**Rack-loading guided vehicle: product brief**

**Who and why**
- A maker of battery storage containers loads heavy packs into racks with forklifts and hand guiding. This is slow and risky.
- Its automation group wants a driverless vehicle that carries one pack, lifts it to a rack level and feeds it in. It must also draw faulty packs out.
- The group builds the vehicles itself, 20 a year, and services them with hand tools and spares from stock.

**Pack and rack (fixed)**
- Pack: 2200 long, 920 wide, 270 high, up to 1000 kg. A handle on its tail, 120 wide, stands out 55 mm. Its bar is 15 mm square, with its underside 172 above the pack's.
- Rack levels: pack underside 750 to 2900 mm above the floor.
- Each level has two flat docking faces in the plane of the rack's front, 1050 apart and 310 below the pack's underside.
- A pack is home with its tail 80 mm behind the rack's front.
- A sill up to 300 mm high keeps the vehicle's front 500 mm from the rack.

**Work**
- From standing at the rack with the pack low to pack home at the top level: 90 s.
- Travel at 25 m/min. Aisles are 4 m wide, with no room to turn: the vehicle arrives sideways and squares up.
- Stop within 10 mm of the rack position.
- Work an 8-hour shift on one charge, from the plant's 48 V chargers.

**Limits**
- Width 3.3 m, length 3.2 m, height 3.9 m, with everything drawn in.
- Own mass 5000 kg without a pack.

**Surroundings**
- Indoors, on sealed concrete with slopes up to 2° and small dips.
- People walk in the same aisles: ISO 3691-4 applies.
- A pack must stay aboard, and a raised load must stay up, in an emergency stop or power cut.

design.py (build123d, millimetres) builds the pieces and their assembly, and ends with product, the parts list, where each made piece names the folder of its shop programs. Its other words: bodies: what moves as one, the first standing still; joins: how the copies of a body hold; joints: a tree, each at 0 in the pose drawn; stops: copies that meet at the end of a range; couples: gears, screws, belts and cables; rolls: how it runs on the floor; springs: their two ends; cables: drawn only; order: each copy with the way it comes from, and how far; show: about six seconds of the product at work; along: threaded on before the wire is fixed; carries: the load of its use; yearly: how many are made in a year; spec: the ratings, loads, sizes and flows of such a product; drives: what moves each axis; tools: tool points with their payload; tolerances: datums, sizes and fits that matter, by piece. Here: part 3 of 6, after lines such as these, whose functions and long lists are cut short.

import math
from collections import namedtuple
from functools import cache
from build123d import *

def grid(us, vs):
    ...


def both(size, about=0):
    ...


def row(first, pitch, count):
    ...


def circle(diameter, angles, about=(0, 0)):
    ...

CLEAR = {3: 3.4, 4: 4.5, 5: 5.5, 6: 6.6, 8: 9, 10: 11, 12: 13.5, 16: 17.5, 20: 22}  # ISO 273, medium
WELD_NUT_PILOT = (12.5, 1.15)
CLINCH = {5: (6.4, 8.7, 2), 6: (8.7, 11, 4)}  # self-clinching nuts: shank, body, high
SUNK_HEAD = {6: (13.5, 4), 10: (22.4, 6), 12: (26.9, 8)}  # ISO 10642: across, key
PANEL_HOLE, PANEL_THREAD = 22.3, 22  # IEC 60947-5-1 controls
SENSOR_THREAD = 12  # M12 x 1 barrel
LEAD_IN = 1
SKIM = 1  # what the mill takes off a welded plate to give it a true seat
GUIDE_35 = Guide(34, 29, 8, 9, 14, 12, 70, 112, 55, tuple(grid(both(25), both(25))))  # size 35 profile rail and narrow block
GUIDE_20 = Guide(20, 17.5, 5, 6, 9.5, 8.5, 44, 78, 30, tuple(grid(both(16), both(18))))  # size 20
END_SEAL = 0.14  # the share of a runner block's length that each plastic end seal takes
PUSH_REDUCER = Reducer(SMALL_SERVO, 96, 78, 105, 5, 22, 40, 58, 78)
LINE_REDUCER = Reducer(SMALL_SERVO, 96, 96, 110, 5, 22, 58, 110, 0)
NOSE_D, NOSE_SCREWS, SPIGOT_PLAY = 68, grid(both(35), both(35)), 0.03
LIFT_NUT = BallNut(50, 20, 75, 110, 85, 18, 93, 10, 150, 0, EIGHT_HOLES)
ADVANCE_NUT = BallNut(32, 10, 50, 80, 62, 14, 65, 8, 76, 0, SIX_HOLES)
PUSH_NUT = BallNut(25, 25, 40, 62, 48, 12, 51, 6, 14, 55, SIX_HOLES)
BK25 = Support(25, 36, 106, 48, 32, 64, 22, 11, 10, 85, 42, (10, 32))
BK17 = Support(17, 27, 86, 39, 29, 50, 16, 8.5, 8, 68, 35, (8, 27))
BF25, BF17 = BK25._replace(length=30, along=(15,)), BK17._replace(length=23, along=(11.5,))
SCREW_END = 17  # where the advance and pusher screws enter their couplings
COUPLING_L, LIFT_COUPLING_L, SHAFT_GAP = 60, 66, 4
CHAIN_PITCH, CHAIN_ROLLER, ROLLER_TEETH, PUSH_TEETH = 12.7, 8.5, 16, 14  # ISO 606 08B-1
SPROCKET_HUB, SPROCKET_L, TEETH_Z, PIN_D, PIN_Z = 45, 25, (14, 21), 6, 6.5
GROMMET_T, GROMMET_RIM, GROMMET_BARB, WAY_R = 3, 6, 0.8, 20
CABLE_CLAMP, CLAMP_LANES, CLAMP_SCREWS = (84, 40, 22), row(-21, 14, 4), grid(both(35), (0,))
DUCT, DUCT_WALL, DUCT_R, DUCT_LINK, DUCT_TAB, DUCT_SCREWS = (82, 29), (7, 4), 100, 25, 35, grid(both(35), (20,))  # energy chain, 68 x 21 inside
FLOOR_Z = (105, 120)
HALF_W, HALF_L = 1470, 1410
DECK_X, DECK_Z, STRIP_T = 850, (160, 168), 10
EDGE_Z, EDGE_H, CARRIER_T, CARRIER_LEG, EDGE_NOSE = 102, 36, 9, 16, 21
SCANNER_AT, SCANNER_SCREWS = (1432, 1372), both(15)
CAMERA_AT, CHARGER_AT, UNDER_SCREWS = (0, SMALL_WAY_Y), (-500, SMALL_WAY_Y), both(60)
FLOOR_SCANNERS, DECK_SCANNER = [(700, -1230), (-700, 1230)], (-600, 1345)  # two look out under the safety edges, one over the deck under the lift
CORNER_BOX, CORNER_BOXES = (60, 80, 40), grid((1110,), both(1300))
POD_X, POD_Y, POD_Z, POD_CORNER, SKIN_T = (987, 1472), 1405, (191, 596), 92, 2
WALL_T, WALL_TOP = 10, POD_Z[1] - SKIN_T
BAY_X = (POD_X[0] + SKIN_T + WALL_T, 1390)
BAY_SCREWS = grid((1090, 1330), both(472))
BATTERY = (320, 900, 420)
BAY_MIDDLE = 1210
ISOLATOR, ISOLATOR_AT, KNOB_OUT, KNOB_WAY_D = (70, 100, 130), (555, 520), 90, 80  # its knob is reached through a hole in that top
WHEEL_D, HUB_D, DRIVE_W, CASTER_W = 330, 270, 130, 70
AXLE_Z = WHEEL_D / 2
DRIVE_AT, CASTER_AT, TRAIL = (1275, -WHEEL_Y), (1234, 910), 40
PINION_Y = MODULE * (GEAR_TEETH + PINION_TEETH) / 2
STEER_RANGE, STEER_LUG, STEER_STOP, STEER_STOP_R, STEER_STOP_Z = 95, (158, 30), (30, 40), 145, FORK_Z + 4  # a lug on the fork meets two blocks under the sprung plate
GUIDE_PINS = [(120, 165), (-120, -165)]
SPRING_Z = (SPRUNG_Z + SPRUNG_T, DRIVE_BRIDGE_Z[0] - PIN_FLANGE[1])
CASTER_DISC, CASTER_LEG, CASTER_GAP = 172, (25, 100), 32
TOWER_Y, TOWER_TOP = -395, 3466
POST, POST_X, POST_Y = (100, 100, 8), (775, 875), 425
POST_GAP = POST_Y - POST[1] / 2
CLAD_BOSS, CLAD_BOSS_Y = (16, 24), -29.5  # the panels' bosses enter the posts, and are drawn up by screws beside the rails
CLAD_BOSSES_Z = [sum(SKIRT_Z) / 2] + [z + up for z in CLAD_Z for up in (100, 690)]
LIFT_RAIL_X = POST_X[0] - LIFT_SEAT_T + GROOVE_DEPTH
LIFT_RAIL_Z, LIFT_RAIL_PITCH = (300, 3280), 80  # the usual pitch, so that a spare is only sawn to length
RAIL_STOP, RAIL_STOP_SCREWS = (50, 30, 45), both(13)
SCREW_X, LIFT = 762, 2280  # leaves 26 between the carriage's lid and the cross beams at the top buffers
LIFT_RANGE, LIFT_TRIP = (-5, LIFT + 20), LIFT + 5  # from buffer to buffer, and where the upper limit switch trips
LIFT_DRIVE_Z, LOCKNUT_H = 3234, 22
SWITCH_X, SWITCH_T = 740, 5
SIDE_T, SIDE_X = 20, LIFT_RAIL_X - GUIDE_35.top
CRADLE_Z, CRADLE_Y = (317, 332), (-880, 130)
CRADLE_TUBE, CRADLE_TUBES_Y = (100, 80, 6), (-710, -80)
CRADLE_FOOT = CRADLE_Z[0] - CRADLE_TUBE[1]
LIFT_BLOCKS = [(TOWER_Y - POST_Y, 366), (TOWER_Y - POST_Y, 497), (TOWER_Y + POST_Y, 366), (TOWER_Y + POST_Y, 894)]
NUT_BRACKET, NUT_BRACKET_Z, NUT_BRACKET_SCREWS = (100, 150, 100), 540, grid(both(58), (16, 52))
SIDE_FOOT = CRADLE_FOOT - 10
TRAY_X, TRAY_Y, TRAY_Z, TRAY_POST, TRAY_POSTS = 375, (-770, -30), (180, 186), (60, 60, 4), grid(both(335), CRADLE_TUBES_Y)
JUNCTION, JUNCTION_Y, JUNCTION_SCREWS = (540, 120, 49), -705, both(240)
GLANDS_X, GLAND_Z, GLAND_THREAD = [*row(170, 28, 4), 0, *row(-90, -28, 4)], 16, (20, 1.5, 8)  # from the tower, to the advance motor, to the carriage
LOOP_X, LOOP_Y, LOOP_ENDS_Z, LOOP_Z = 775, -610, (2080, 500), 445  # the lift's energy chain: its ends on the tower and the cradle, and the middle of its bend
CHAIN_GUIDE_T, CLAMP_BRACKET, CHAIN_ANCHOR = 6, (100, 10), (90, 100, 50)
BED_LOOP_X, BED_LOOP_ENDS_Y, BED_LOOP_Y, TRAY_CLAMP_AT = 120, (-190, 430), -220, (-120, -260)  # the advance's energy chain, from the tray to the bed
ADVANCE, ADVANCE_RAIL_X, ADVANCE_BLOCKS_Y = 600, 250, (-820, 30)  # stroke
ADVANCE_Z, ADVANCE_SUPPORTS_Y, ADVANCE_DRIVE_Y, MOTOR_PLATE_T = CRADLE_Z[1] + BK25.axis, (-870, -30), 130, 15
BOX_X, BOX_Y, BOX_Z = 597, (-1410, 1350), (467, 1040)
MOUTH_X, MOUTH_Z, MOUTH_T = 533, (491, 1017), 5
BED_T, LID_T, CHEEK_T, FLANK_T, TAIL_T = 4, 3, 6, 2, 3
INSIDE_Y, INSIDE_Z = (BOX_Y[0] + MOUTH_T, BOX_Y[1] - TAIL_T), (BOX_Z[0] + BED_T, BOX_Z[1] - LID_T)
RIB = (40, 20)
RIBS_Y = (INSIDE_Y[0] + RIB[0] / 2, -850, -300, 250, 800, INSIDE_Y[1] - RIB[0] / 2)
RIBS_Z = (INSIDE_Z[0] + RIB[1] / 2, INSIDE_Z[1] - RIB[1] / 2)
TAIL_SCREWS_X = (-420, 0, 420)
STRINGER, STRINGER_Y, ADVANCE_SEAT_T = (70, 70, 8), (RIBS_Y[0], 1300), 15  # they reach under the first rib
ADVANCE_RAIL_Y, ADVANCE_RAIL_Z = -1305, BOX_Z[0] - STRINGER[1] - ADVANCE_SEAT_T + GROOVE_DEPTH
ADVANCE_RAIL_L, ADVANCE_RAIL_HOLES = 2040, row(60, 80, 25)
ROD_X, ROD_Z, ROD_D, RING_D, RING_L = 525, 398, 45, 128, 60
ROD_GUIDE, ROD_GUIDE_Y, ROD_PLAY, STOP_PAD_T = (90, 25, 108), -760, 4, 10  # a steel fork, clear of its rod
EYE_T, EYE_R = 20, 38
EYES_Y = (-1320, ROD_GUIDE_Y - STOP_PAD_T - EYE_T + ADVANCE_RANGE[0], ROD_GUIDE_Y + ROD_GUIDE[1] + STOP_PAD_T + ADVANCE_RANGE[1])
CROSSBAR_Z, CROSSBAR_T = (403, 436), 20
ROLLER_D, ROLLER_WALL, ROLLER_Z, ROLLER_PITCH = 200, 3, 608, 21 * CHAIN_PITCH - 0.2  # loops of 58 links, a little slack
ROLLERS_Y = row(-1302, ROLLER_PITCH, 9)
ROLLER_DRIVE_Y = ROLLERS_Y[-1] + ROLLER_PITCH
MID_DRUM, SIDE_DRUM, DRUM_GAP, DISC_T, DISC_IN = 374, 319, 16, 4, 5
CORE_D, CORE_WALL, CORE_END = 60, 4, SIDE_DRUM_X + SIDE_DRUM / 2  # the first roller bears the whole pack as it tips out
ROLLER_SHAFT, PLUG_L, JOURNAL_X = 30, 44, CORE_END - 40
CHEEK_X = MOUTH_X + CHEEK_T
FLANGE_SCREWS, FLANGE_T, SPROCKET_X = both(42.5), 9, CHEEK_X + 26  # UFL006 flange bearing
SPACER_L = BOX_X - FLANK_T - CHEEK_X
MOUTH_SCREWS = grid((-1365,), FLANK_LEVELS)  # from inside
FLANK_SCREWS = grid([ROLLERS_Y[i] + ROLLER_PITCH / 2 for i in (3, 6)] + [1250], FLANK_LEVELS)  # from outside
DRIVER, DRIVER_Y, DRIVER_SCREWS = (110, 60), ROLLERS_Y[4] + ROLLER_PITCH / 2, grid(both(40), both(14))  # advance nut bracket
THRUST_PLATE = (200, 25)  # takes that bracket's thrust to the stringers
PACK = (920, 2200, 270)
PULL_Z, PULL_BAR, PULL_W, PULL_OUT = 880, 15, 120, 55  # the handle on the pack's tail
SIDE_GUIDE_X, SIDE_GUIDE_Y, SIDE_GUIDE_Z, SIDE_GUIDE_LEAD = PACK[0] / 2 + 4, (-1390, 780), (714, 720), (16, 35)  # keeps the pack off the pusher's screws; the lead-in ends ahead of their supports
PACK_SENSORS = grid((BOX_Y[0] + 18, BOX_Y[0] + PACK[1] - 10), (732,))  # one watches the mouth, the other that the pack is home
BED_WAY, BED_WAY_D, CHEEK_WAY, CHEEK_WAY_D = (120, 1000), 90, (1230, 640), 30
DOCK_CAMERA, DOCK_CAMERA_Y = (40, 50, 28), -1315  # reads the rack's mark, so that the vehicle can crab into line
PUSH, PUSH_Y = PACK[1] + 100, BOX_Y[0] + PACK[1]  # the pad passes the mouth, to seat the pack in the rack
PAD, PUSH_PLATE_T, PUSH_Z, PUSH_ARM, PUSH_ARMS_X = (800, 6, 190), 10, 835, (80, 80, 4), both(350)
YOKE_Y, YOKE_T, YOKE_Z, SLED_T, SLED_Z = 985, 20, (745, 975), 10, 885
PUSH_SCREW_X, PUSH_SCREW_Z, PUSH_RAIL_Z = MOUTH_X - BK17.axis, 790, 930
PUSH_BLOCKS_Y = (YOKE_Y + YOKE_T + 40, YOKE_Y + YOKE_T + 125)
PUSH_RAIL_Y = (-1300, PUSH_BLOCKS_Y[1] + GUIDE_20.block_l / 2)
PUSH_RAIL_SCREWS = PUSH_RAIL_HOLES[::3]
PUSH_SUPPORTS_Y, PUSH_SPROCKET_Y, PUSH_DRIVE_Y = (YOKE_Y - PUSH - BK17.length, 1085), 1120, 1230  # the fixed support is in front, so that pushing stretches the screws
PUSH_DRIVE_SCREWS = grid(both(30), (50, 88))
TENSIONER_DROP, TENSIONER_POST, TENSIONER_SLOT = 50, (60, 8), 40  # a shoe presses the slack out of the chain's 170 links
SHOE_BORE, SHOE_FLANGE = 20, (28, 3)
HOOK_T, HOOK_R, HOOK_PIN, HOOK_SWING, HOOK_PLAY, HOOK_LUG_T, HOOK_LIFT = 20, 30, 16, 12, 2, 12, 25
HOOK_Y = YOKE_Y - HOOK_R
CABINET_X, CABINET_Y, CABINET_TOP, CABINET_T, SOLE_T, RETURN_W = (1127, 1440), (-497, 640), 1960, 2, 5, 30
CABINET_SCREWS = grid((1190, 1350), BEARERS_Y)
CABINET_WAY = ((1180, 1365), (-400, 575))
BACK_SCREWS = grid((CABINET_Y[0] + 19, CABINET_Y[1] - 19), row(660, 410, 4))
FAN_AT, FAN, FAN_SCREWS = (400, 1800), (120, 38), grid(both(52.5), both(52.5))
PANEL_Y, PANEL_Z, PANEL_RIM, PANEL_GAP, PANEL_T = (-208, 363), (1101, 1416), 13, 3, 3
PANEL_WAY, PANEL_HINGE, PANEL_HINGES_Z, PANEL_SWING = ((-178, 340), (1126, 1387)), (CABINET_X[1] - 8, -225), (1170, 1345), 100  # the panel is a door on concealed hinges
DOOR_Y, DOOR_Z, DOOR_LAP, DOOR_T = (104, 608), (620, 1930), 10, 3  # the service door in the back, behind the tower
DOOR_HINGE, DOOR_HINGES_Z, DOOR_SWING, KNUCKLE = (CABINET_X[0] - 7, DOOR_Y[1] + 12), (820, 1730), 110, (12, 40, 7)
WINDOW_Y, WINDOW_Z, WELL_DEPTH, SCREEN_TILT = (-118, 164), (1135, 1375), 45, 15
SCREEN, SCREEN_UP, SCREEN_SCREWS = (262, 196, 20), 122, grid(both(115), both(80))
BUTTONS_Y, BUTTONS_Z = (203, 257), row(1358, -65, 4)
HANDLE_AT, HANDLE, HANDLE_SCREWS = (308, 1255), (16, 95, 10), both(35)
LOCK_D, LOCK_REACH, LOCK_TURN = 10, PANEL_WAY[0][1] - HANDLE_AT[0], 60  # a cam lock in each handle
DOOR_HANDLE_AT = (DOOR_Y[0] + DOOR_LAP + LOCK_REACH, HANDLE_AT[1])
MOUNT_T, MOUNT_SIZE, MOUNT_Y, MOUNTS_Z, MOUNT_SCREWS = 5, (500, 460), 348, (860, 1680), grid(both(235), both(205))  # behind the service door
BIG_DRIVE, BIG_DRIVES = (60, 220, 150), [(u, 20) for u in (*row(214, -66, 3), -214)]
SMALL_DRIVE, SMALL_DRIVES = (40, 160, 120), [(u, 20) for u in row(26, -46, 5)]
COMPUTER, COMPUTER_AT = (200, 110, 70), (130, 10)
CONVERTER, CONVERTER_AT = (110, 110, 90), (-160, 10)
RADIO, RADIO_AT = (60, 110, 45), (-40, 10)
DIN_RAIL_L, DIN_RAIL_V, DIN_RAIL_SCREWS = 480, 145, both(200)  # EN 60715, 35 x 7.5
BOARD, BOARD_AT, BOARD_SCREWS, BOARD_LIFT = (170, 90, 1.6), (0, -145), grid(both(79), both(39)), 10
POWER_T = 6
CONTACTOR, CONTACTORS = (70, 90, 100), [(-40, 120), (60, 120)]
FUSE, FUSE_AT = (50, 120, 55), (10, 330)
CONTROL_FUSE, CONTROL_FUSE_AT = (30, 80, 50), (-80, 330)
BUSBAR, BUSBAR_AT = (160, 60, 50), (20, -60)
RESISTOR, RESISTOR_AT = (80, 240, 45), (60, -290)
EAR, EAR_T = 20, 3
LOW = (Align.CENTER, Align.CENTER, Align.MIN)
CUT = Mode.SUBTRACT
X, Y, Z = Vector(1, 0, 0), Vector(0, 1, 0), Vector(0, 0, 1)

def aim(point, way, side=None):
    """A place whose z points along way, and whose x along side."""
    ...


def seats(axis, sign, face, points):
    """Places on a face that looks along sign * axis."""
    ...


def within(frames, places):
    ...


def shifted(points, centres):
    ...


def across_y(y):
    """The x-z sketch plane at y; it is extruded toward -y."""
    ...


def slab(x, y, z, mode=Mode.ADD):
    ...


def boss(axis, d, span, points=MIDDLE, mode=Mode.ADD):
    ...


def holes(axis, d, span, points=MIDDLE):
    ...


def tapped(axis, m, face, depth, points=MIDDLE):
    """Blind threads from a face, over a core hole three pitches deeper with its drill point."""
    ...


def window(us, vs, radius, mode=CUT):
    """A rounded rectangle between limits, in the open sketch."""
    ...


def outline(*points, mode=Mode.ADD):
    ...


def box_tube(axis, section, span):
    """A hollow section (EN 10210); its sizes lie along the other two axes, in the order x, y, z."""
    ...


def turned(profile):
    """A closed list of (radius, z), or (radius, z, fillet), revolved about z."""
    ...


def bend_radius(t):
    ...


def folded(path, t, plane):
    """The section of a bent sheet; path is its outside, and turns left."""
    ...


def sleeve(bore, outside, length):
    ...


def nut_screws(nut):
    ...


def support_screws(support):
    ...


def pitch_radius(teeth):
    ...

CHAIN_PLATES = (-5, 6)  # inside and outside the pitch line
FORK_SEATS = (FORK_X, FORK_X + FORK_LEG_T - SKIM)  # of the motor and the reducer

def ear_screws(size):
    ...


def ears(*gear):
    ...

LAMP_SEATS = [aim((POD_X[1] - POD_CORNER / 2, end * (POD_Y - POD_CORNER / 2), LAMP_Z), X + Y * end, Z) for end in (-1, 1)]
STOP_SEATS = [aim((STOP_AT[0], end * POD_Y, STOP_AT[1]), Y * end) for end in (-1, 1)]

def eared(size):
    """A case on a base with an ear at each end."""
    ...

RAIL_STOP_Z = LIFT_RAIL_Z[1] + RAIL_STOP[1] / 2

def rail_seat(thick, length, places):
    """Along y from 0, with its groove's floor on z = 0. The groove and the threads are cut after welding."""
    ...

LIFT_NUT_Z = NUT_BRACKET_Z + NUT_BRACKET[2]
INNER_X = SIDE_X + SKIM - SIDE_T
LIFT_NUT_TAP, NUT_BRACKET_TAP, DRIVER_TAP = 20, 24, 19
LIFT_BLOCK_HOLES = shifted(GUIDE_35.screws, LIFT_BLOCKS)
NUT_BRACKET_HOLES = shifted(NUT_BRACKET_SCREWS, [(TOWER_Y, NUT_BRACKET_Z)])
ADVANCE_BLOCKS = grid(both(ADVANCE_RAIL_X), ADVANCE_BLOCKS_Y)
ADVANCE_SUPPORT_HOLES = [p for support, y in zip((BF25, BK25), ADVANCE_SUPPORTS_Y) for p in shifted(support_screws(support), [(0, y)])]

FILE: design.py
SIDE_LANES = [both(wide / 2 + 0.05, y) for wide, y in ((GUIDE_35.block_w, TOWER_Y - POST_Y), (NUT_BRACKET[1], TOWER_Y), (GUIDE_35.block_w, TOWER_Y + POST_Y))]
SIDE_CLAMP_HOLES = grid(both(POST_Y / 2, TOWER_Y), (SIDE_FOOT + 50, NUT_BRACKET_Z))  # hold the side down while it is milled
PLATE_LANES = [both(GUIDE_35.block_w / 2 + 0.05, x) for x in both(ADVANCE_RAIL_X)]


def cradle_side(hand):
    """The lanes in which the blocks and the nut's bracket seat are milled after welding."""
    front, rear = both(POST_Y + GUIDE_35.block_w / 2, TOWER_Y)
    low, high = (LIFT_BLOCKS[i][1] + GUIDE_35.block_l / 2 for i in (1, 3))
    with BuildPart() as part:
        with BuildSketch(Plane.YZ):
            outline((front, SIDE_FOOT), (rear, SIDE_FOOT), (rear, high), (rear - 110, high), (TOWER_Y + 90, LIFT_NUT_Z), (TOWER_Y - 90, LIFT_NUT_Z),
                    (front + 115, LOOP_ENDS_Z[1] + CLAMP_BRACKET[0]), (front + 80, low), (front, low))
        extrude(amount=hand * SIDE_T, dir=X)
        for lane in SIDE_LANES:
            slab((hand * (SIDE_T - SKIM), hand * SIDE_T), lane, (SIDE_FOOT, high), CUT)
        holes("x", CLEAR[8], both(SIDE_T), LIFT_BLOCK_HOLES + SIDE_CLAMP_HOLES)
        holes("x", CLEAR[12], both(SIDE_T), NUT_BRACKET_HOLES)
    return part.part


def make_cradle_side():
    return cradle_side(1)


def make_left_cradle_side():
    return cradle_side(-1)


def make_cradle_tube():
    with BuildPart() as part:
        box_tube("x", CRADLE_TUBE, both(INNER_X))
    return part.part


def make_cradle_plate():
    with BuildPart() as part:
        with BuildSketch(Plane.XY.offset(CRADLE_Z[0])):
            window(both(INNER_X), CRADLE_Y, 10, Mode.ADD)
            window(both(INNER_X - 25), (CRADLE_TUBES_Y[0] + 70, CRADLE_TUBES_Y[1] - 70), 60)
        extrude(amount=CRADLE_Z[1] - CRADLE_Z[0])
        for lane in PLATE_LANES:
            slab(lane, CRADLE_Y, (CRADLE_Z[1] - SKIM, CRADLE_Z[1]), CUT)  # milled after welding
        holes("z", CLEAR[8], CRADLE_Z, shifted(GUIDE_35.screws, ADVANCE_BLOCKS))
        holes("z", BK25.m, CRADLE_Z, ADVANCE_SUPPORT_HOLES)
    return part.part


def make_advance_motor_plate():
    with BuildPart() as part:
        slab(both(65), (-BK25.axis, 55), (-MOTOR_PLATE_T, 0))
        holes("z", NOSE_D + 0.4, (-MOTOR_PLATE_T, 0))
        holes("z", CLEAR[8], (-MOTOR_PLATE_T, 0), NOSE_SCREWS)
    return part.part


JUNCTION_TAPS, GLAND_HOLES = ("z", 6, 0, 12, grid(JUNCTION_SCREWS, (0,))), grid(GLANDS_X, (GLAND_Z,))
JUNCTION_SEATS = seats("z", -1, TRAY_Z[0], grid(JUNCTION_SCREWS, (JUNCTION_Y,)))  # countersunk, as the tray comes down close to the deck


def make_tray():
    with BuildPart() as part:
        with BuildSketch(Plane.XY.offset(TRAY_Z[0])):
            window(both(TRAY_X), TRAY_Y, 5, Mode.ADD)
        extrude(amount=TRAY_Z[1] - TRAY_Z[0])
        with Locations(*JUNCTION_SEATS):
            CounterSinkHole(CLEAR[6] / 2, SUNK_HEAD[6][0] / 2, counter_sink_angle=90)
        holes("z", 6, TRAY_Z, shifted(DUCT_SCREWS, [(BED_LOOP_X, BED_LOOP_ENDS_Y[0])]) + shifted(CLAMP_SCREWS, [TRAY_CLAMP_AT]))
    return part.part


def make_tray_post():
    with BuildPart() as part:
        box_tube("z", TRAY_POST, (0, CRADLE_FOOT - TRAY_Z[1]))
    return part.part


def make_junction_box():
    with BuildPart() as part:
        Box(*JUNCTION, align=LOW)
        tapped(*JUNCTION_TAPS)
        holes("y", GLAND_THREAD[0], (JUNCTION[1] / 2 - GLAND_THREAD[2], JUNCTION[1] / 2), GLAND_HOLES)
    return part.part


def make_cable_gland():
    d, _, length = GLAND_THREAD
    with BuildPart() as part:
        turned([(6, -length), (d / 2, -length), (d / 2, 0), (11, 0), (11, 18), (8, 24), (6, 24)])
        with BuildSketch(Plane.XY, Plane.XY.offset(9)):
            RegularPolygon(12, 6, major_radius=False, rotation=30)
            Circle(6, mode=CUT)
        extrude(amount=6)
    return part.part


def make_lift_nut_bracket():
    deep, wide, high = NUT_BRACKET
    back = SIDE_X - SCREW_X
    with BuildPart() as part:
        slab((back, back + deep), both(wide / 2), (0, high))
        holes("z", LIFT_NUT.body, (0, high))
        chamfer(part.edges().filter_by(GeomType.CIRCLE).group_by(Axis.Z)[-1], LEAD_IN)
        tapped("z", 10, high, -LIFT_NUT_TAP, nut_screws(LIFT_NUT))
        tapped("x", 12, back, NUT_BRACKET_TAP, NUT_BRACKET_SCREWS)
    return part.part


def make_advance_nut_bracket():
    """Along z from the nut's flange; +x points up to the thrust plate."""
    wide, long = DRIVER
    top = BOX_Z[0] - THRUST_PLATE[1] - ADVANCE_Z
    with BuildPart() as part:
        slab((-36, top), both(wide / 2), (-long, 0))
        holes("z", ADVANCE_NUT.body, (-long, 0))
        chamfer(part.edges().filter_by(GeomType.CIRCLE).group_by(Axis.Z)[-1], LEAD_IN)
        tapped("z", 8, 0, -DRIVER_TAP, nut_screws(ADVANCE_NUT))
        tapped("x", 10, top, -DRIVER_TAP, shifted(DRIVER_SCREWS, [(0, -long / 2)]))
    return part.part


def rod_fork(thick):
    wide, _, high = ROD_GUIDE
    with BuildPart() as part:
        with BuildSketch(across_y(thick)):
            Rectangle(wide, high, align=(Align.CENTER, Align.MIN))
            with Locations((0, high)):
                SlotCenterToCenter(2 * (CRADLE_Z[1] + high - ROD_Z), ROD_D + 2 * ROD_PLAY, rotation=90, mode=CUT)
        extrude(amount=thick)
    return part.part


def make_rod_guide():
    return rod_fork(ROD_GUIDE[1])


def make_stop_pad():
    return rod_fork(STOP_PAD_T)


ADVANCE_SCREW_END = ADVANCE_DRIVE_Y - LINE_REDUCER.reach - SHAFT_GAP
PUSH_SCREW_END = PUSH_DRIVE_Y - PUSH_REDUCER.reach - SHAFT_GAP


def make_advance_screw():
    front, rear = ADVANCE_SUPPORTS_Y
    with BuildPart() as part:
        boss("y", SCREW_END, (front, ADVANCE_SCREW_END))
        boss("y", BK25.journal, (front, rear + BK25.length))
        boss("y", ADVANCE_NUT.screw - 0.1, (front + BF25.length, rear))
    return part.part


def make_pusher_screw():
    front, rear = PUSH_SUPPORTS_Y
    with BuildPart() as part:
        boss("y", BK17.journal, (front, PUSH_SCREW_END))
        boss("y", PUSH_NUT.screw, (front + BK17.length, rear))
    return part.part


# ================================================================ Carriage

RIB_HOLES = grid(RIBS_Y, RIBS_Z)
BEARING_HOLES = [(y, ROLLER_Z + z) for y in ROLLERS_Y for z in FLANGE_SCREWS]
ROLLER_DRIVE_HOLES = shifted(NOSE_SCREWS, [(ROLLER_DRIVE_Y, ROLLER_Z)])
PUSH_SUPPORT_HOLES = [(y + along, PUSH_SCREW_Z + z) for support, y in zip((BK17, BF17), PUSH_SUPPORTS_Y) for z, along in support_screws(support)]
PUSH_DRIVE_HOLES = [(PUSH_DRIVE_Y + y, PUSH_SCREW_Z + z) for z, y in PUSH_DRIVE_SCREWS]
PUSH_STOP_Y = PUSH_RAIL_Y[1] + RAIL_STOP[1] / 2
TAIL_SCREWS = grid(TAIL_SCREWS_X, RIBS_Z)


def make_carriage_bed():
    with BuildPart() as part:
        slab(both(BOX_X - FLANK_T), INSIDE_Y, (0, BED_T))
        holes("z", CLEAR[10], (0, BED_T), shifted(DRIVER_SCREWS, [(0, DRIVER_Y)]))
        holes("z", BED_WAY_D, (0, BED_T), [BED_WAY])
        holes("z", 5, (0, BED_T), ears((DOCK_CAMERA, [(0, DOCK_CAMERA_Y)])))
    return part.part


def make_thrust_plate():
    wide, t = THRUST_PLATE
    with BuildPart() as part:
        slab(both(ADVANCE_RAIL_X - STRINGER[0] / 2), both(wide / 2), (-t, 0))
        holes("z", CLEAR[10], (-t, 0), DRIVER_SCREWS)
    return part.part


def make_docking_camera():
    wide, long, deep = DOCK_CAMERA
    with BuildPart() as part:
        eared(DOCK_CAMERA)
        boss("y", 16, (long / 2, long / 2 + 4), [(0, deep - 10)])
        holes("z", CLEAR[5], (0, EAR_T), ear_screws(DOCK_CAMERA))
    return part.part


def make_carriage_lid():
    with BuildPart() as part:
        slab(both(BOX_X - FLANK_T), INSIDE_Y, (0, LID_T))
    return part.part


def rib(tail):
    with BuildPart() as part:
        Box(2 * MOUTH_X, *RIB)
        for end in (-1, 1):
            tapped("x", 10, end * MOUTH_X, -end * 23)
        if tail:
            tapped("y", 6, RIB[0] / 2, -12, grid(TAIL_SCREWS_X, (0,)))
    return part.part


def make_rib():
    return rib(False)


def make_tail_rib():
    return rib(True)


def make_mouth_frame():
    with BuildPart() as part:
        slab(both(BOX_X), (0, MOUTH_T), BOX_Z)
        slab(both(MOUTH_X), (0, MOUTH_T), MOUTH_Z, CUT)
    return part.part


def make_tail_cover():
    with BuildPart() as part:
        with BuildSketch(across_y(TAIL_T)):
            with Locations((0, sum(BOX_Z) / 2)):
                Rectangle(2 * BOX_X, BOX_Z[1] - BOX_Z[0])
                with GridLocations(260, 30, 3, 5):
                    SlotOverall(200, 8, mode=CUT)
        extrude(amount=TAIL_T)
        holes("y", CLEAR[6], (0, TAIL_T), TAIL_SCREWS)
    return part.part


def cheek(drives):
    """The wall that carries the rollers' bearings and the pusher's rail; the right one also carries both drives."""
    through = (0, CHEEK_T)
    with BuildPart() as part:
        slab(through, INSIDE_Y, INSIDE_Z)
        holes("x", ROLLER_SHAFT + 6, through, grid(ROLLERS_Y, (ROLLER_Z,)))
        holes("x", 5, through, [(PUSH_RAIL_Y[0] + y, PUSH_RAIL_Z) for y in PUSH_RAIL_SCREWS])
        holes("x", WELD_NUT_PILOT[0], through, BEARING_HOLES)
        holes("x", CLEAR[10], through, RIB_HOLES)
        holes("x", CLEAR[8], through, PUSH_SUPPORT_HOLES + [(PUSH_STOP_Y, PUSH_RAIL_Z + z) for z in RAIL_STOP_SCREWS])
        holes("x", CLEAR[6], through, MOUTH_SCREWS)
        if drives:
            holes("x", NOSE_D + 0.4, through, [(ROLLER_DRIVE_Y, ROLLER_Z)])
            holes("x", CLEAR[8], through, ROLLER_DRIVE_HOLES + PUSH_DRIVE_HOLES)
            holes("x", SENSOR_THREAD, through, PACK_SENSORS)
            holes("x", CHEEK_WAY_D, through, [CHEEK_WAY])
    return part.part


def make_right_cheek():
    return cheek(True)


def make_left_cheek():
    return cheek(False)


def make_carriage_flank():
    with BuildPart() as part:
        slab((0, FLANK_T), INSIDE_Y, BOX_Z)
        holes("x", CLEAR[6] + 1.4, (0, FLANK_T), FLANK_SCREWS)
    return part.part


def make_side_guide():
    front, rear = SIDE_GUIDE_Y
    with BuildPart() as part:
        with BuildSketch() as plan:
            outline((MOUTH_X, front), (MOUTH_X, rear), (SIDE_GUIDE_X, rear), (SIDE_GUIDE_X, front + SIDE_GUIDE_LEAD[1]), (SIDE_GUIDE_X + SIDE_GUIDE_LEAD[0], front))
            fillet([v for v in plan.vertices() if v.X < MOUTH_X - 1], 15)
        extrude(amount=(SIDE_GUIDE_Z[1] - SIDE_GUIDE_Z[0]) / 2, both=True)
    return part.part


def make_spacer_post():
    with BuildPart() as part:
        boss("z", 32, (0, SPACER_L))
        tapped("z", 6, SPACER_L, -14)
    return part.part


def make_stringer():
    low = -STRINGER[1] / 2
    with BuildPart() as part:
        box_tube("y", STRINGER, STRINGER_Y)
        holes("z", GUIDE_35.m, (low, low + STRINGER[2]), [(0, ADVANCE_RAIL_Y + y) for y in ADVANCE_RAIL_HOLES])
    return part.part


def make_advance_rail_seat():
    return rail_seat(ADVANCE_SEAT_T, ADVANCE_RAIL_L, ADVANCE_RAIL_HOLES)


def make_rod_eye():
    with BuildPart() as part:
        with BuildSketch(across_y(EYE_T)):
            window(both(EYE_R), (-EYE_R, EYE_R + 20), 15, Mode.ADD)
            Rectangle(2 * EYE_R, BOX_Z[0] - ROD_Z, align=(Align.CENTER, Align.MIN))
            Circle(ROD_D / 2 + 0.2, mode=CUT)
        extrude(amount=EYE_T)
    return part.part


ROD_L = EYES_Y[-1] + EYE_T + 5 - BOX_Y[0]
RING_PROFILE = [(29, 0), (RING_D / 2 - LEAD_IN, 0), (RING_D / 2, LEAD_IN), (RING_D / 2, RING_L), (ROD_D / 2 + 0.1, RING_L), (ROD_D / 2 + 0.1, 20), (29, 20)]


def make_docking_rod():
    return sleeve(0, ROD_D, ROD_L)


def make_docking_ring():
    with BuildPart() as part:
        turned(RING_PROFILE)
    return part.part


def make_crossbar():
    with BuildPart() as part:
        with BuildSketch(across_y(CROSSBAR_T)):
            with Locations((0, sum(CROSSBAR_Z) / 2)):
                Rectangle(2 * ROD_X - RING_D / 2, CROSSBAR_Z[1] - CROSSBAR_Z[0])
            with Locations(*grid(both(ADVANCE_RAIL_X - 40), (CROSSBAR_Z[1],))):
                Rectangle(50, 16)
            with Locations(*grid(both(ROD_X), (ROD_Z,))):
                Circle(RING_D / 2 + 0.1, mode=CUT)
        extrude(amount=CROSSBAR_T)
    return part.part


JOURNAL_L, PLUG_R, JOURNAL_R = SPROCKET_X + SPROCKET_L - JOURNAL_X, CORE_D / 2 - CORE_WALL - 0.15, ROLLER_SHAFT / 2 - 0.015
JOURNAL_PROFILE = [(0, 0), (PLUG_R - LEAD_IN, 0), (PLUG_R, LEAD_IN), (PLUG_R, PLUG_L), (JOURNAL_R, PLUG_L), (JOURNAL_R, JOURNAL_L - LEAD_IN), (JOURNAL_R - LEAD_IN, JOURNAL_L), (0, JOURNAL_L)]


def make_roller_shaft():
    with BuildPart() as part:
        boss("x", CORE_D, both(CORE_END))
        holes("x", CORE_D - 2 * CORE_WALL, both(CORE_END))
    return part.part


def make_roller_journal():
    with BuildPart() as part:
        turned(JOURNAL_PROFILE)
        holes("y", PIN_D, both(ROLLER_SHAFT), [(0, SPROCKET_X + PIN_Z - JOURNAL_X)])
    return part.part

def drum(length):
    with BuildPart() as part:
        boss("x", ROLLER_D, both(length / 2))
        holes("x", ROLLER_D - 2 * ROLLER_WALL, both(length / 2))
    return part.part


def make_middle_drum():
    return drum(MID_DRUM)


def make_side_drum():
    return drum(SIDE_DRUM)


def make_drum_disc():
    with BuildPart() as part:
        boss("x", ROLLER_D - 2 * ROLLER_WALL - 0.4, both(DISC_T / 2))
        holes("x", CORE_D + 0.3, both(DISC_T))
        holes("x", 7, both(DISC_T), [(60, 0)])  # vent
    return part.part


def make_flange_housing():
    with BuildPart() as part:
        with BuildSketch():
            outline((-13, -56), (13, -56), (33, -12), (33, 12), (13, 56), (-13, 56), (-33, 12), (-33, -12))
        extrude(amount=FLANGE_T)
        boss("z", 64, (0, 19))
        holes("z", INSERT_D + 0.1, (0, 19))
        holes("z", CLEAR[10], (0, FLANGE_T), grid((0,), FLANGE_SCREWS))
    return part.part


INSERT_D, INSERT_SCREW = 42, (4, 6, 22.5)  # thread, length, height on the ring


def make_flange_insert():
    m, _, z = INSERT_SCREW
    with BuildPart() as part:
        boss("z", INSERT_D, (0, SPROCKET_X - CHEEK_X))
        holes("z", ROLLER_SHAFT, (0, SPROCKET_X - CHEEK_X))
        holes("y", m, (0, INSERT_D), [(0, z)])
    return part.part


def make_pack():
    _, long, _ = PACK
    low = PULL_Z - ROLLER_Z - ROLLER_D / 2
    with BuildPart() as part:
        Box(*PACK, align=(Align.CENTER, Align.MIN, Align.MIN))
        slab(both(PULL_W / 2), (long, long + PULL_OUT), (low, low + PULL_BAR))
        slab(both(PULL_W / 2 - PULL_BAR), (long, long + PULL_OUT - PULL_BAR), (low, low + PULL_BAR), CUT)
    return part.part


# ---- Pusher

SLED_X = MOUTH_X - GUIDE_20.top
SLED_HOLES = [(y + v, PUSH_RAIL_Z + u) for y in PUSH_BLOCKS_Y for u, v in GUIDE_20.screws]
PUSH_NUTS = grid(both(PUSH_SCREW_X), (PUSH_SCREW_Z,))


def make_pusher_yoke():
    ear, low, high = PUSH_SCREW_X + 30, *YOKE_Z
    half = [(ear, low), (ear, PUSH_SCREW_Z + 45), (SLED_X, PUSH_SCREW_Z + 65), (SLED_X, high)]
    with BuildPart() as part:
        with BuildSketch(across_y(YOKE_T)):
            outline(*half, *[(-x, z) for x, z in half[::-1]])
        extrude(amount=YOKE_T)
        holes("y", PUSH_NUT.body + 0.4, (0, YOKE_T), PUSH_NUTS)
        holes("y", 6, (0, YOKE_T), shifted(nut_screws(PUSH_NUT), PUSH_NUTS))
    return part.part


def make_pusher_sled():
    with BuildPart() as part:
        slab((0, SLED_T), (YOKE_Y + YOKE_T, PUSH_RAIL_Y[1]), (SLED_Z, YOKE_Z[1]))
        holes("x", CLEAR[5], (0, SLED_T), SLED_HOLES)
    return part.part


def make_pusher_arm():
    with BuildPart() as part:
        box_tube("y", PUSH_ARM, (PUSH_Y + PAD[1] + PUSH_PLATE_T - YOKE_Y, 0))
    return part.part


def push_face(thick):
    with BuildPart() as part:
        with BuildSketch(across_y(thick)):
            RectangleRounded(PAD[0], PAD[2], 10)
            window(both(PULL_W / 2 + 10), (PULL_Z - HOOK_LIFT - 10 - PUSH_Z, PAD[2]), 10)
        extrude(amount=thick)
    return part.part


def make_push_plate():
    return push_face(PUSH_PLATE_T)


def make_push_pad():
    return push_face(PAD[1])


def make_pull_hook():
    """About its pin, which lies below the line of pull, so that the load keeps it shut. Its heel meets the yoke when it is down, its back when it is up."""
    throat, under, top = PUSH_Y + PULL_OUT - PULL_BAR - HOOK_PLAY - HOOK_Y, PULL_BAR + HOOK_PLAY, 42
    nose, swing = throat - 32, math.radians(HOOK_SWING)
    back = (HOOK_R - top * math.sin(swing)) / math.cos(swing)
    with BuildPart() as part:
        with BuildSketch(Plane.YZ):
            outline((HOOK_R, -30), (HOOK_R, -10), (HOOK_R - 5, 0), (back, top), (nose, top), (nose, under + 4), (throat - 5, 0), (throat, 0), (throat, under), (-55, under), (-20, -30))
            Circle(HOOK_PIN / 2 + 0.25, mode=CUT)
        extrude(amount=HOOK_T / 2, both=True)
    return part.part


def make_hook_lug():
    with BuildPart() as part:
        with BuildSketch(Plane.YZ):
            Circle(HOOK_R - 5)
            Rectangle(HOOK_R, 2 * HOOK_R - 10, align=(Align.MIN, Align.CENTER))
            Circle(HOOK_PIN / 2, mode=CUT)
        extrude(amount=HOOK_LUG_T / 2, both=True)
    return part.part


SHOE_Y, SHOE_Z = (PUSH_SPROCKET_Y + TEETH_Z[0] - 6, PUSH_SPROCKET_Y + TEETH_Z[1] + 7), PUSH_SCREW_Z - TENSIONER_DROP
SHOE_SEAT_L = SHOE_Y[1] - SHOE_Y[0] + 0.4
SHOE_SLEEVE_L = SHOE_SEAT_L + SHOE_FLANGE[1]
SHOE_SLEEVE_PROFILE = [(CLEAR[8] / 2, 0), (SHOE_BORE / 2 - 0.25, 0), (SHOE_BORE / 2 - 0.25, SHOE_SEAT_L), (SHOE_FLANGE[0] / 2, SHOE_SEAT_L), (SHOE_FLANGE[0] / 2, SHOE_SLEEVE_L), (CLEAR[8] / 2, SHOE_SLEEVE_L)]


def make_tensioner_post():
    wide, t = TENSIONER_POST
    with BuildPart() as part:
        with BuildSketch(across_y(t)):
            outline(*grid(both(wide / 2), (SHOE_Z - TENSIONER_SLOT - 10,)), *grid(both(wide / 2)[::-1], (INSIDE_Z[1],)))
            with Locations((0, SHOE_Z - TENSIONER_SLOT / 4)):
                SlotCenterToCenter(TENSIONER_SLOT, CLEAR[8], rotation=90, mode=CUT)
        extrude(amount=t)
    return part.part


def make_tensioner_shoe():
    return sleeve(SHOE_BORE, math.floor(2 * (pitch_radius(PUSH_TEETH) + CHAIN_PLATES[0])), SHOE_Y[1] - SHOE_Y[0])


def make_tensioner_sleeve():
    """Takes the screw's preload, so that the plastic shoe isn't squeezed."""
    with BuildPart() as part:
        turned(SHOE_SLEEVE_PROFILE)
    return part.part


# ================================================================ Cabinet

BACK_X, SHELL_Z = CABINET_X[0] + CABINET_T, (POD_Z[1] + SOLE_T, CABINET_TOP - CABINET_T)
SHELL_PATH = [(BACK_X, CABINET_Y[0] + RETURN_W), (BACK_X, CABINET_Y[0]), (CABINET_X[1], CABINET_Y[0]), (CABINET_X[1], CABINET_Y[1]), (BACK_X, CABINET_Y[1]), (BACK_X, CABINET_Y[1] - RETURN_W)]
BUTTONS = grid(BUTTONS_Y, BUTTONS_Z)
DOOR_X, DOOR_WAY = CABINET_X[0] - DOOR_T, [(low + DOOR_LAP, high - DOOR_LAP) for low, high in (DOOR_Y, DOOR_Z)]
FAN_HOLES = shifted(FAN_SCREWS, [FAN_AT])


def make_cabinet_shell():
    with BuildPart() as part:
        extrude(folded(SHELL_PATH, CABINET_T, Plane.XY.offset(SHELL_Z[0])), amount=SHELL_Z[1] - SHELL_Z[0], dir=Z)
        with BuildSketch(Plane.YZ.offset(CABINET_X[1])):
            window(*PANEL_WAY, 5, Mode.ADD)
        extrude(amount=-CABINET_T, mode=CUT)
        holes("x", CLINCH[5][0], (BACK_X, BACK_X + CABINET_T), BACK_SCREWS)
    return part.part


def make_cabinet_top():
    with BuildPart() as part:
        with BuildSketch():
            window((BACK_X, CABINET_X[1]), CABINET_Y, bend_radius(CABINET_T) + CABINET_T, Mode.ADD)
        extrude(amount=CABINET_T)
    return part.part


def make_cabinet_sole():
    with BuildPart() as part:
        with BuildSketch():
            window((BACK_X, CABINET_X[1]), CABINET_Y, bend_radius(CABINET_T) + CABINET_T, Mode.ADD)
            window(*CABINET_WAY, WAY_R)
        extrude(amount=SOLE_T)
        holes("z", CLEAR[12], (0, SOLE_T), CABINET_SCREWS)
    return part.part


def make_cabinet_back():
    with BuildPart() as part:
        with BuildSketch(Plane.YZ):
            window((CABINET_Y[0] + 5, CABINET_Y[1] - 5), (SHELL_Z[0] - 2, CABINET_TOP), 3, Mode.ADD)
            window(*DOOR_WAY, 5)
        extrude(amount=CABINET_T)
        holes("x", 7, (0, CABINET_T), BACK_SCREWS)
    return part.part


def handle_holes(at, span):
    holes("x", CLEAR[4], span, shifted(grid((0,), HANDLE_SCREWS), [at]))
    holes("x", LOCK_D + 2, span, [at])


def make_cabinet_door():
    with BuildPart() as part:
        with BuildSketch(Plane.YZ):
            window(DOOR_Y, DOOR_Z, 3, Mode.ADD)
            with Locations((FAN_AT[0], 760)):
                with GridLocations(0, 16, 1, 8):
                    SlotOverall(260, 7, mode=CUT)
            with Locations(FAN_AT):
                with GridLocations(0, 12, 1, 7):
                    SlotOverall(86, 7, mode=CUT)
        extrude(amount=DOOR_T)
        holes("x", CLEAR[5], (0, DOOR_T), FAN_HOLES)
        handle_holes(DOOR_HANDLE_AT, (0, DOOR_T))
    return part.part


# The service door's weld-on hinges, about their pins; a lug on the fixed half stops the door
def make_door_hinge():
    d, long, pin = KNUCKLE
    with BuildPart() as part:
        boss("z", d, (-long, 0))
        slab((0, CABINET_X[0] - DOOR_HINGE[0]), both(2), (-long, 0))
        boss("z", pin, (0, long - 10))
        with Locations(Rot(0, 0, -DOOR_SWING)):
            slab((-2, DOOR_X - DOOR_HINGE[0]), (-30, 0), (-15, 0))
    return part.part


def make_door_hinge_leaf():
    d, long, pin = KNUCKLE
    with BuildPart() as part:
        boss("z", d, (0, long))
        slab((0, 6.5), (DOOR_Y[1] - DOOR_HINGE[1], 0), (0, long))
        holes("z", pin + 0.1, (0, long - 8))
    return part.part


# The panel's concealed hinges, about their pins: a swan neck reaches through the shell's opening, and its spoke stops on the shell
NECK_R, NECK_T, NECK_W, NECK_EYE = 58, 6, 20, (10, 5)


def make_panel_hinge():
    wall = CABINET_X[1] - CABINET_T - PANEL_HINGE[0]
    with BuildPart() as part:
        slab((-wall, wall), (-20, wall), (-NECK_W, -NECK_W / 2))
        boss("z", NECK_EYE[1], both(NECK_W / 2))
    return part.part


def make_panel_hinge_neck():
    panel = CABINET_X[1] - PANEL_HINGE[0]
    with BuildPart() as part:
        with BuildSketch():
            Circle(NECK_R)
            Circle(NECK_R - NECK_T, mode=CUT)
            outline((panel, 0), (panel, 2 * NECK_R), (-2 * NECK_R, 2 * NECK_R), *circle(4 * NECK_R, (90 + PANEL_SWING,)), (0, 0), mode=Mode.INTERSECT)
            Rectangle(NECK_R, 2 * (panel - CABINET_T), rotation=90 + PANEL_SWING, align=(Align.MIN, Align.CENTER))
            Circle(NECK_R, mode=Mode.INTERSECT)
            Circle(NECK_EYE[0] / 2)
            Circle(NECK_EYE[1] / 2 + 0.05, mode=CUT)
        extrude(amount=NECK_W / 2, both=True)
    return part.part


# A cam lock lies behind its door, whose back is z = 0; the tongue reaches toward +x, behind the wall
LOCK_DEPTH, TONGUE = 14, (12, 16, 3)


def make_cam_lock():
    with BuildPart() as part:
        Box(HANDLE[0], HANDLE[1] - 10, EAR_T, align=(Align.CENTER, Align.CENTER, Align.MAX))
        boss("z", HANDLE[0], (-LOCK_DEPTH, 0))
        holes("z", LOCK_D + 0.1, (-LOCK_DEPTH, 0))
        holes("z", CLEAR[4], (-EAR_T, 0), grid((0,), HANDLE_SCREWS))
    return part.part


def make_cam_lock_tongue():
    long, wide, t = TONGUE
    face, foot = PANEL_T + HANDLE[2], -LOCK_DEPTH - t
    with BuildPart() as part:
        boss("z", LOCK_D, (foot, face))
        slab((-wide / 2, LOCK_REACH + long), both(wide / 2), (foot, -LOCK_DEPTH))
        slab((LOCK_REACH, LOCK_REACH + long), both(wide / 2), (foot, -CABINET_T))
        slab(both(1), both(3), (face - 8, face), CUT)
    return part.part


FAN_TAPS = ("z", 5, 0, 12, FAN_SCREWS)


def make_fan():
    side, deep = FAN
    with BuildPart() as part:
        with BuildSketch():
            RectangleRounded(side, side, 6)
            Circle(side / 2 - 3, mode=CUT)
            Circle(25)
            with PolarLocations(0, 3):
                Rectangle(side - 4, 5)
        extrude(amount=deep)
        tapped(*FAN_TAPS)
    return part.part


def make_panel_frame():
    with BuildPart() as part:
        slab((0, SOLE_T), PANEL_Y, PANEL_Z)
        slab((0, SOLE_T), *[(low + PANEL_RIM, high - PANEL_RIM) for low, high in (PANEL_Y, PANEL_Z)], CUT)
    return part.part


def make_control_panel():
    through, rim = (0, PANEL_T), PANEL_RIM + PANEL_GAP
    with BuildPart() as part:
        slab(through, *[(low + rim, high - rim) for low, high in (PANEL_Y, PANEL_Z)])
        slab(through, WINDOW_Y, WINDOW_Z, CUT)
        holes("x", PANEL_HOLE, through, BUTTONS)
        handle_holes(HANDLE_AT, through)
    return part.part


# The screen's well, in (x, z): a floor, a back that leans, and a ceiling
WELL_Z = (WINDOW_Z[0] - CABINET_T, WINDOW_Z[1] + CABINET_T)
WELL_BACK = (CABINET_X[1] - WELL_DEPTH, CABINET_X[1] - WELL_DEPTH - (WELL_Z[1] - WELL_Z[0]) * math.tan(math.radians(SCREEN_TILT)))
WELL_PATH = [(CABINET_X[1], WELL_Z[1]), (WELL_BACK[1], WELL_Z[1]), (WELL_BACK[0], WELL_Z[0]), (CABINET_X[1], WELL_Z[0])]
SCREEN_SEAT = Pos(WELL_BACK[0], sum(WINDOW_Y) / 2, WELL_Z[0]) * Rot(0, -SCREEN_TILT, 0) * aim((CABINET_T, 0, SCREEN_UP), X)
SCREEN_TAPS = ("z", 4, 0, 10, SCREEN_SCREWS)


def make_screen_well():
    with BuildPart() as part:
        extrude(folded(WELL_PATH, CABINET_T, across_y(WINDOW_Y[1])), amount=WINDOW_Y[1] - WINDOW_Y[0], dir=-Y)
        with BuildSketch(Plane(SCREEN_SEAT)):
            RectangleRounded(120, 60, 10)
            with Locations(*SCREEN_SCREWS):
                Circle(CLEAR[4] / 2)
        extrude(amount=-CABINET_T, mode=CUT)
    return part.part


def make_well_side():
    with BuildPart() as part:
        with BuildSketch(across_y(CABINET_T)):
            outline(*WELL_PATH)
        extrude(amount=CABINET_T)
    return part.part


def make_screen_case():
    with BuildPart() as part:
        Box(*SCREEN, align=LOW)
        fillet(part.edges().filter_by(Axis.Z), 6)
        slab(both(SCREEN[0] / 2 - 16.5), both(SCREEN[1] / 2 - 22.5), (SCREEN[2] - 2, SCREEN[2]), CUT)
        tapped(*SCREEN_TAPS)
    return part.part


def make_screen_glass():
    with BuildPart() as part:
        slab(both(SCREEN[0] / 2 - 18), both(SCREEN[1] / 2 - 24), (SCREEN[2] - 2, SCREEN[2]))
    return part.part


HANDLE_TAPS = ("z", 4, 0, 6, grid((0,), HANDLE_SCREWS))


def make_panel_handle():
    with BuildPart() as part:
        Box(*HANDLE, align=LOW)
        fillet(part.edges().filter_by(Axis.Z), 4)
        holes("z", LOCK_D + 0.5, (0, HANDLE[2]))
        tapped(*HANDLE_TAPS)
    return part.part


def mount_plate(points, small=()):
    with BuildPart() as part:
        with BuildSketch():
            RectangleRounded(*MOUNT_SIZE, 5)
        extrude(amount=-MOUNT_T)
        holes("z", CLEAR[6], (-MOUNT_T, 0), MOUNT_SCREWS)
        holes("z", 5, (-MOUNT_T, 0), points)
        if small:
            holes("z", 3, (-MOUNT_T, 0), small)
    return part.part


DRIVE_EARS = ears((BIG_DRIVE, BIG_DRIVES), (SMALL_DRIVE, SMALL_DRIVES))
CONTROL_EARS = ears((COMPUTER, [COMPUTER_AT]), (CONVERTER, [CONVERTER_AT]), (RADIO, [RADIO_AT]))
POWER_EARS = ears((CONTACTOR, CONTACTORS), (FUSE, [FUSE_AT]), (CONTROL_FUSE, [CONTROL_FUSE_AT]), (BUSBAR, [BUSBAR_AT]), (RESISTOR, [RESISTOR_AT]))
DIN_RAIL_HOLES = grid(DIN_RAIL_SCREWS, (DIN_RAIL_V,))
BOARD_HOLES = shifted(BOARD_SCREWS, [BOARD_AT])


def make_drive_plate():
    return mount_plate(DRIVE_EARS)


def make_control_plate():
    return mount_plate(CONTROL_EARS + DIN_RAIL_HOLES, BOARD_HOLES)


def make_power_plate():
    with BuildPart() as part:
        with BuildSketch():
            RectangleRounded(BATTERY[0] - 30, BATTERY[1] + 80, 10)
        extrude(amount=POWER_T)
        holes("z", CLEAR[10], (0, POWER_T), shifted(BAY_SCREWS, [(-BAY_MIDDLE, 0)]))
        holes("z", 5, (0, POWER_T), POWER_EARS)
    return part.part


@cache
def device(size, fins=0):
    """A bought case with two ears, two rows of sockets on its face and, if it is hot, cooling fins."""
    wide, high, deep = size
    with BuildPart() as part:
        eared((wide, high, deep - 8))
        for v in both(high / 4):
            slab(both(wide / 2 - 8), both(high / 8, v), (deep - 8, deep))
        for z in row(10, 10, fins):
            slab((wide / 2 - 12, wide / 2), both(high / 2), (z, z + 5), CUT)
        holes("z", CLEAR[5], (0, EAR_T), ear_screws(size))
    return part.part


def make_din_rail():
    with BuildPart() as part:
        with BuildSketch(Plane.YZ):
            outline((-13.5, 0), (13.5, 0), (13.5, 6.5), (17.5, 6.5), (17.5, 7.5), (-17.5, 7.5), (-17.5, 6.5), (-13.5, 6.5))
            outline((-12.5, 1), (12.5, 1), (12.5, 7.5), (-12.5, 7.5), mode=CUT)
        extrude(amount=DIN_RAIL_L / 2, both=True)
        holes("z", CLEAR[5], (0, 1), grid(DIN_RAIL_SCREWS, (0,)))
    return part.part


def rail_device(size):
    """A case whose two catches snap behind the rail's lips."""
    wide, high, deep = size
    with BuildPart() as part:
        slab(both(wide / 2), both(high / 2), (3, deep - 15))
        slab(both(wide / 2), both(high / 2 - 15), (3, deep))
        with BuildSketch(Plane.YZ):
            outline((-17, 3), (17, 3), (17, 6.45), (17.55, 6.45), (17.55, 7.5), (-17.55, 7.5), (-17.55, 6.45), (-17, 6.45))
            for side in (-1, 1):
                outline(*grid((side * 19,), (3, 25)), *grid((side * 20.5,), (25, 3)))
                outline(*grid((side * 16.05,), (7.5, 25)), *grid((side * 17.55,), (25, 7.5)))
        extrude(amount=wide, both=True, mode=CUT)
    return part.part


def make_board_spacer():
    with BuildPart() as part:
        with BuildSketch():
            RegularPolygon(2.75, 6, major_radius=False)
        extrude(amount=BOARD_LIFT)
        boss("z", 3, (-6, 0))
        holes("z", 3, (BOARD_LIFT - 7, BOARD_LIFT))
    return part.part


def make_brake_board():
    with BuildPart() as part:
        Box(*BOARD, align=LOW)
        holes("z", 3.2, (0, BOARD[2]), BOARD_SCREWS)
    return part.part


# ================================================================ Places


def copies(piece, places, frames=(Location(),)):
    return [place * piece for place in within(frames, places)]


SIDES = [Location(), Rot(0, 0, 180)]  # right, left
HANDS = (1, -1)
DRIVES = within(SIDES, [Pos(*DRIVE_AT)])
CASTERS = [Pos(hand * CASTER_AT[0], hand * CASTER_AT[1]) for hand in HANDS]
TOWERS = within([Pos(0, TOWER_Y)], SIDES)
SIDE_EDGES = within(SIDES, [Pos(HALF_W, 0, EDGE_Z)])
END_EDGES = within([Rot(0, 0, -90), Rot(0, 0, 90)], [Pos(HALF_L, 0, EDGE_Z)])
SCANNERS = within(SIDES, [Pos(SCANNER_AT[0], end * SCANNER_AT[1], FLOOR_Z[1]) for end in (-1, 1)])
UNDERSIDE = seats("z", -1, FLOOR_Z[0], [CAMERA_AT, CHARGER_AT])
AREA_SCANNERS = seats("z", -1, FLOOR_Z[0], FLOOR_SCANNERS) + seats("z", 1, DECK_Z[1], [DECK_SCANNER])
CORNERS = within(SIDES, seats("z", 1, FLOOR_Z[1], CORNER_BOXES))
ISOLATOR_SEAT = SIDES[1] * aim((BAY_X[1] - WALL_T, *ISOLATOR_AT), -X, Z)
STOPS, LAMPS = within(SIDES, STOP_SEATS), within(SIDES, LAMP_SEATS)
POWER = [Pos(BAY_MIDDLE, 0, FLOOR_Z[1] + POWER_T)]

STEERS = within(DRIVES, [Pos(0, PINION_Y, SPRING_Z[0]) * Rot(0, 0, 90)])
STEER_STOPS = within(DRIVES, [Rot(0, 0, hand * STEER_RANGE - 90) * Pos(STEER_STOP_R + STEER_STOP[0] / 2, hand * (STEER_LUG[1] + STEER_STOP[1]) / 2, STEER_STOP_Z) for hand in (-1, 1)])
WHEEL_REDUCERS = within(DRIVES, [aim((FORK_SEATS[1], 0, AXLE_Z), X)])
TRACTION_SERVOS = within(DRIVES, [aim((FORK_SEATS[0], 0, AXLE_Z), -X, -Y)])
DRIVE_WHEELS = within(DRIVES, [aim((-DRIVE_W / 2, 0, AXLE_Z), X)])
PINS = within(DRIVES, seats("z", 1, 0, GUIDE_PINS))
CASTER_AXLES = within(CASTERS, [aim((0, TRAIL, AXLE_Z), X)])
CASTER_WHEELS = within(CASTERS, [aim((hand * CASTER_GAP, TRAIL, AXLE_Z), X * hand) for hand in HANDS])

LIFT_RAILS = within(TOWERS, [aim((LIFT_RAIL_X, y, LIFT_RAIL_Z[0]), -X, -Y) for y in both(POST_Y)])
LIFT_STOPS = within(LIFT_RAILS, [Pos(0, RAIL_STOP_Z - LIFT_RAIL_Z[0], LIFT_RAIL_X - POST_X[0])])
SCREWS = within(TOWERS, [Pos(SCREW_X, 0)])
LIFT_DRIVES = [Pos(hand * SCREW_X, TOWER_Y, LIFT_DRIVE_Z) for hand in HANDS]
LIFT_COUPLINGS = within(LIFT_DRIVES, [Pos(0, 0, -LIFT_COUPLING_L - 2)])
CLAD_BOSSES = within(TOWERS, seats("x", -1, POST_X[1], [(y, z) for z in CLAD_BOSSES_Z for y in both(POST_Y, CLAD_BOSS_Y)]))
# The lower switch reports the cradle down; the upper one is the limit. Both sense a runner block's steel body
SWITCHES = [aim((SWITCH_X, TOWER_Y + POST_GAP - SWITCH_T, z), Y) for z in (LIFT_BLOCKS[2][1], LIFT_BLOCKS[3][1] + (0.5 - END_SEAL) * GUIDE_35.block_l + LIFT_TRIP)]
RUNNERS = [aim((hand * LIFT_RAIL_X, y, z), -X * hand, -Y * hand) for hand in HANDS for y, z in LIFT_BLOCKS]

ADVANCE_DRIVE = aim((0, ADVANCE_DRIVE_Y, ADVANCE_Z), Y, X)
ADVANCE_NUT_SEAT = aim((0, DRIVER_Y - DRIVER[1] / 2, ADVANCE_Z), -Y, Z)
ADVANCE_RAILS = [aim((x, ADVANCE_RAIL_Y, ADVANCE_RAIL_Z), -Z, -X) for x in both(ADVANCE_RAIL_X)]
ADVANCE_RUNNERS = [aim((x, y, ADVANCE_RAIL_Z), -Z, -X) for x, y in ADVANCE_BLOCKS]
RODS = seats("y", 1, BOX_Y[0], grid(both(ROD_X), (ROD_Z,)))
ROD_GUIDES = [Pos(x, ROD_GUIDE_Y, CRADLE_Z[1]) for x in both(ROD_X)]
DOCK_CAMERA_SEAT = aim((0, DOCK_CAMERA_Y, BOX_Z[0]), -Z)
EYES = [Pos(x, y, ROD_Z) for x, y in grid(both(ROD_X), EYES_Y)]
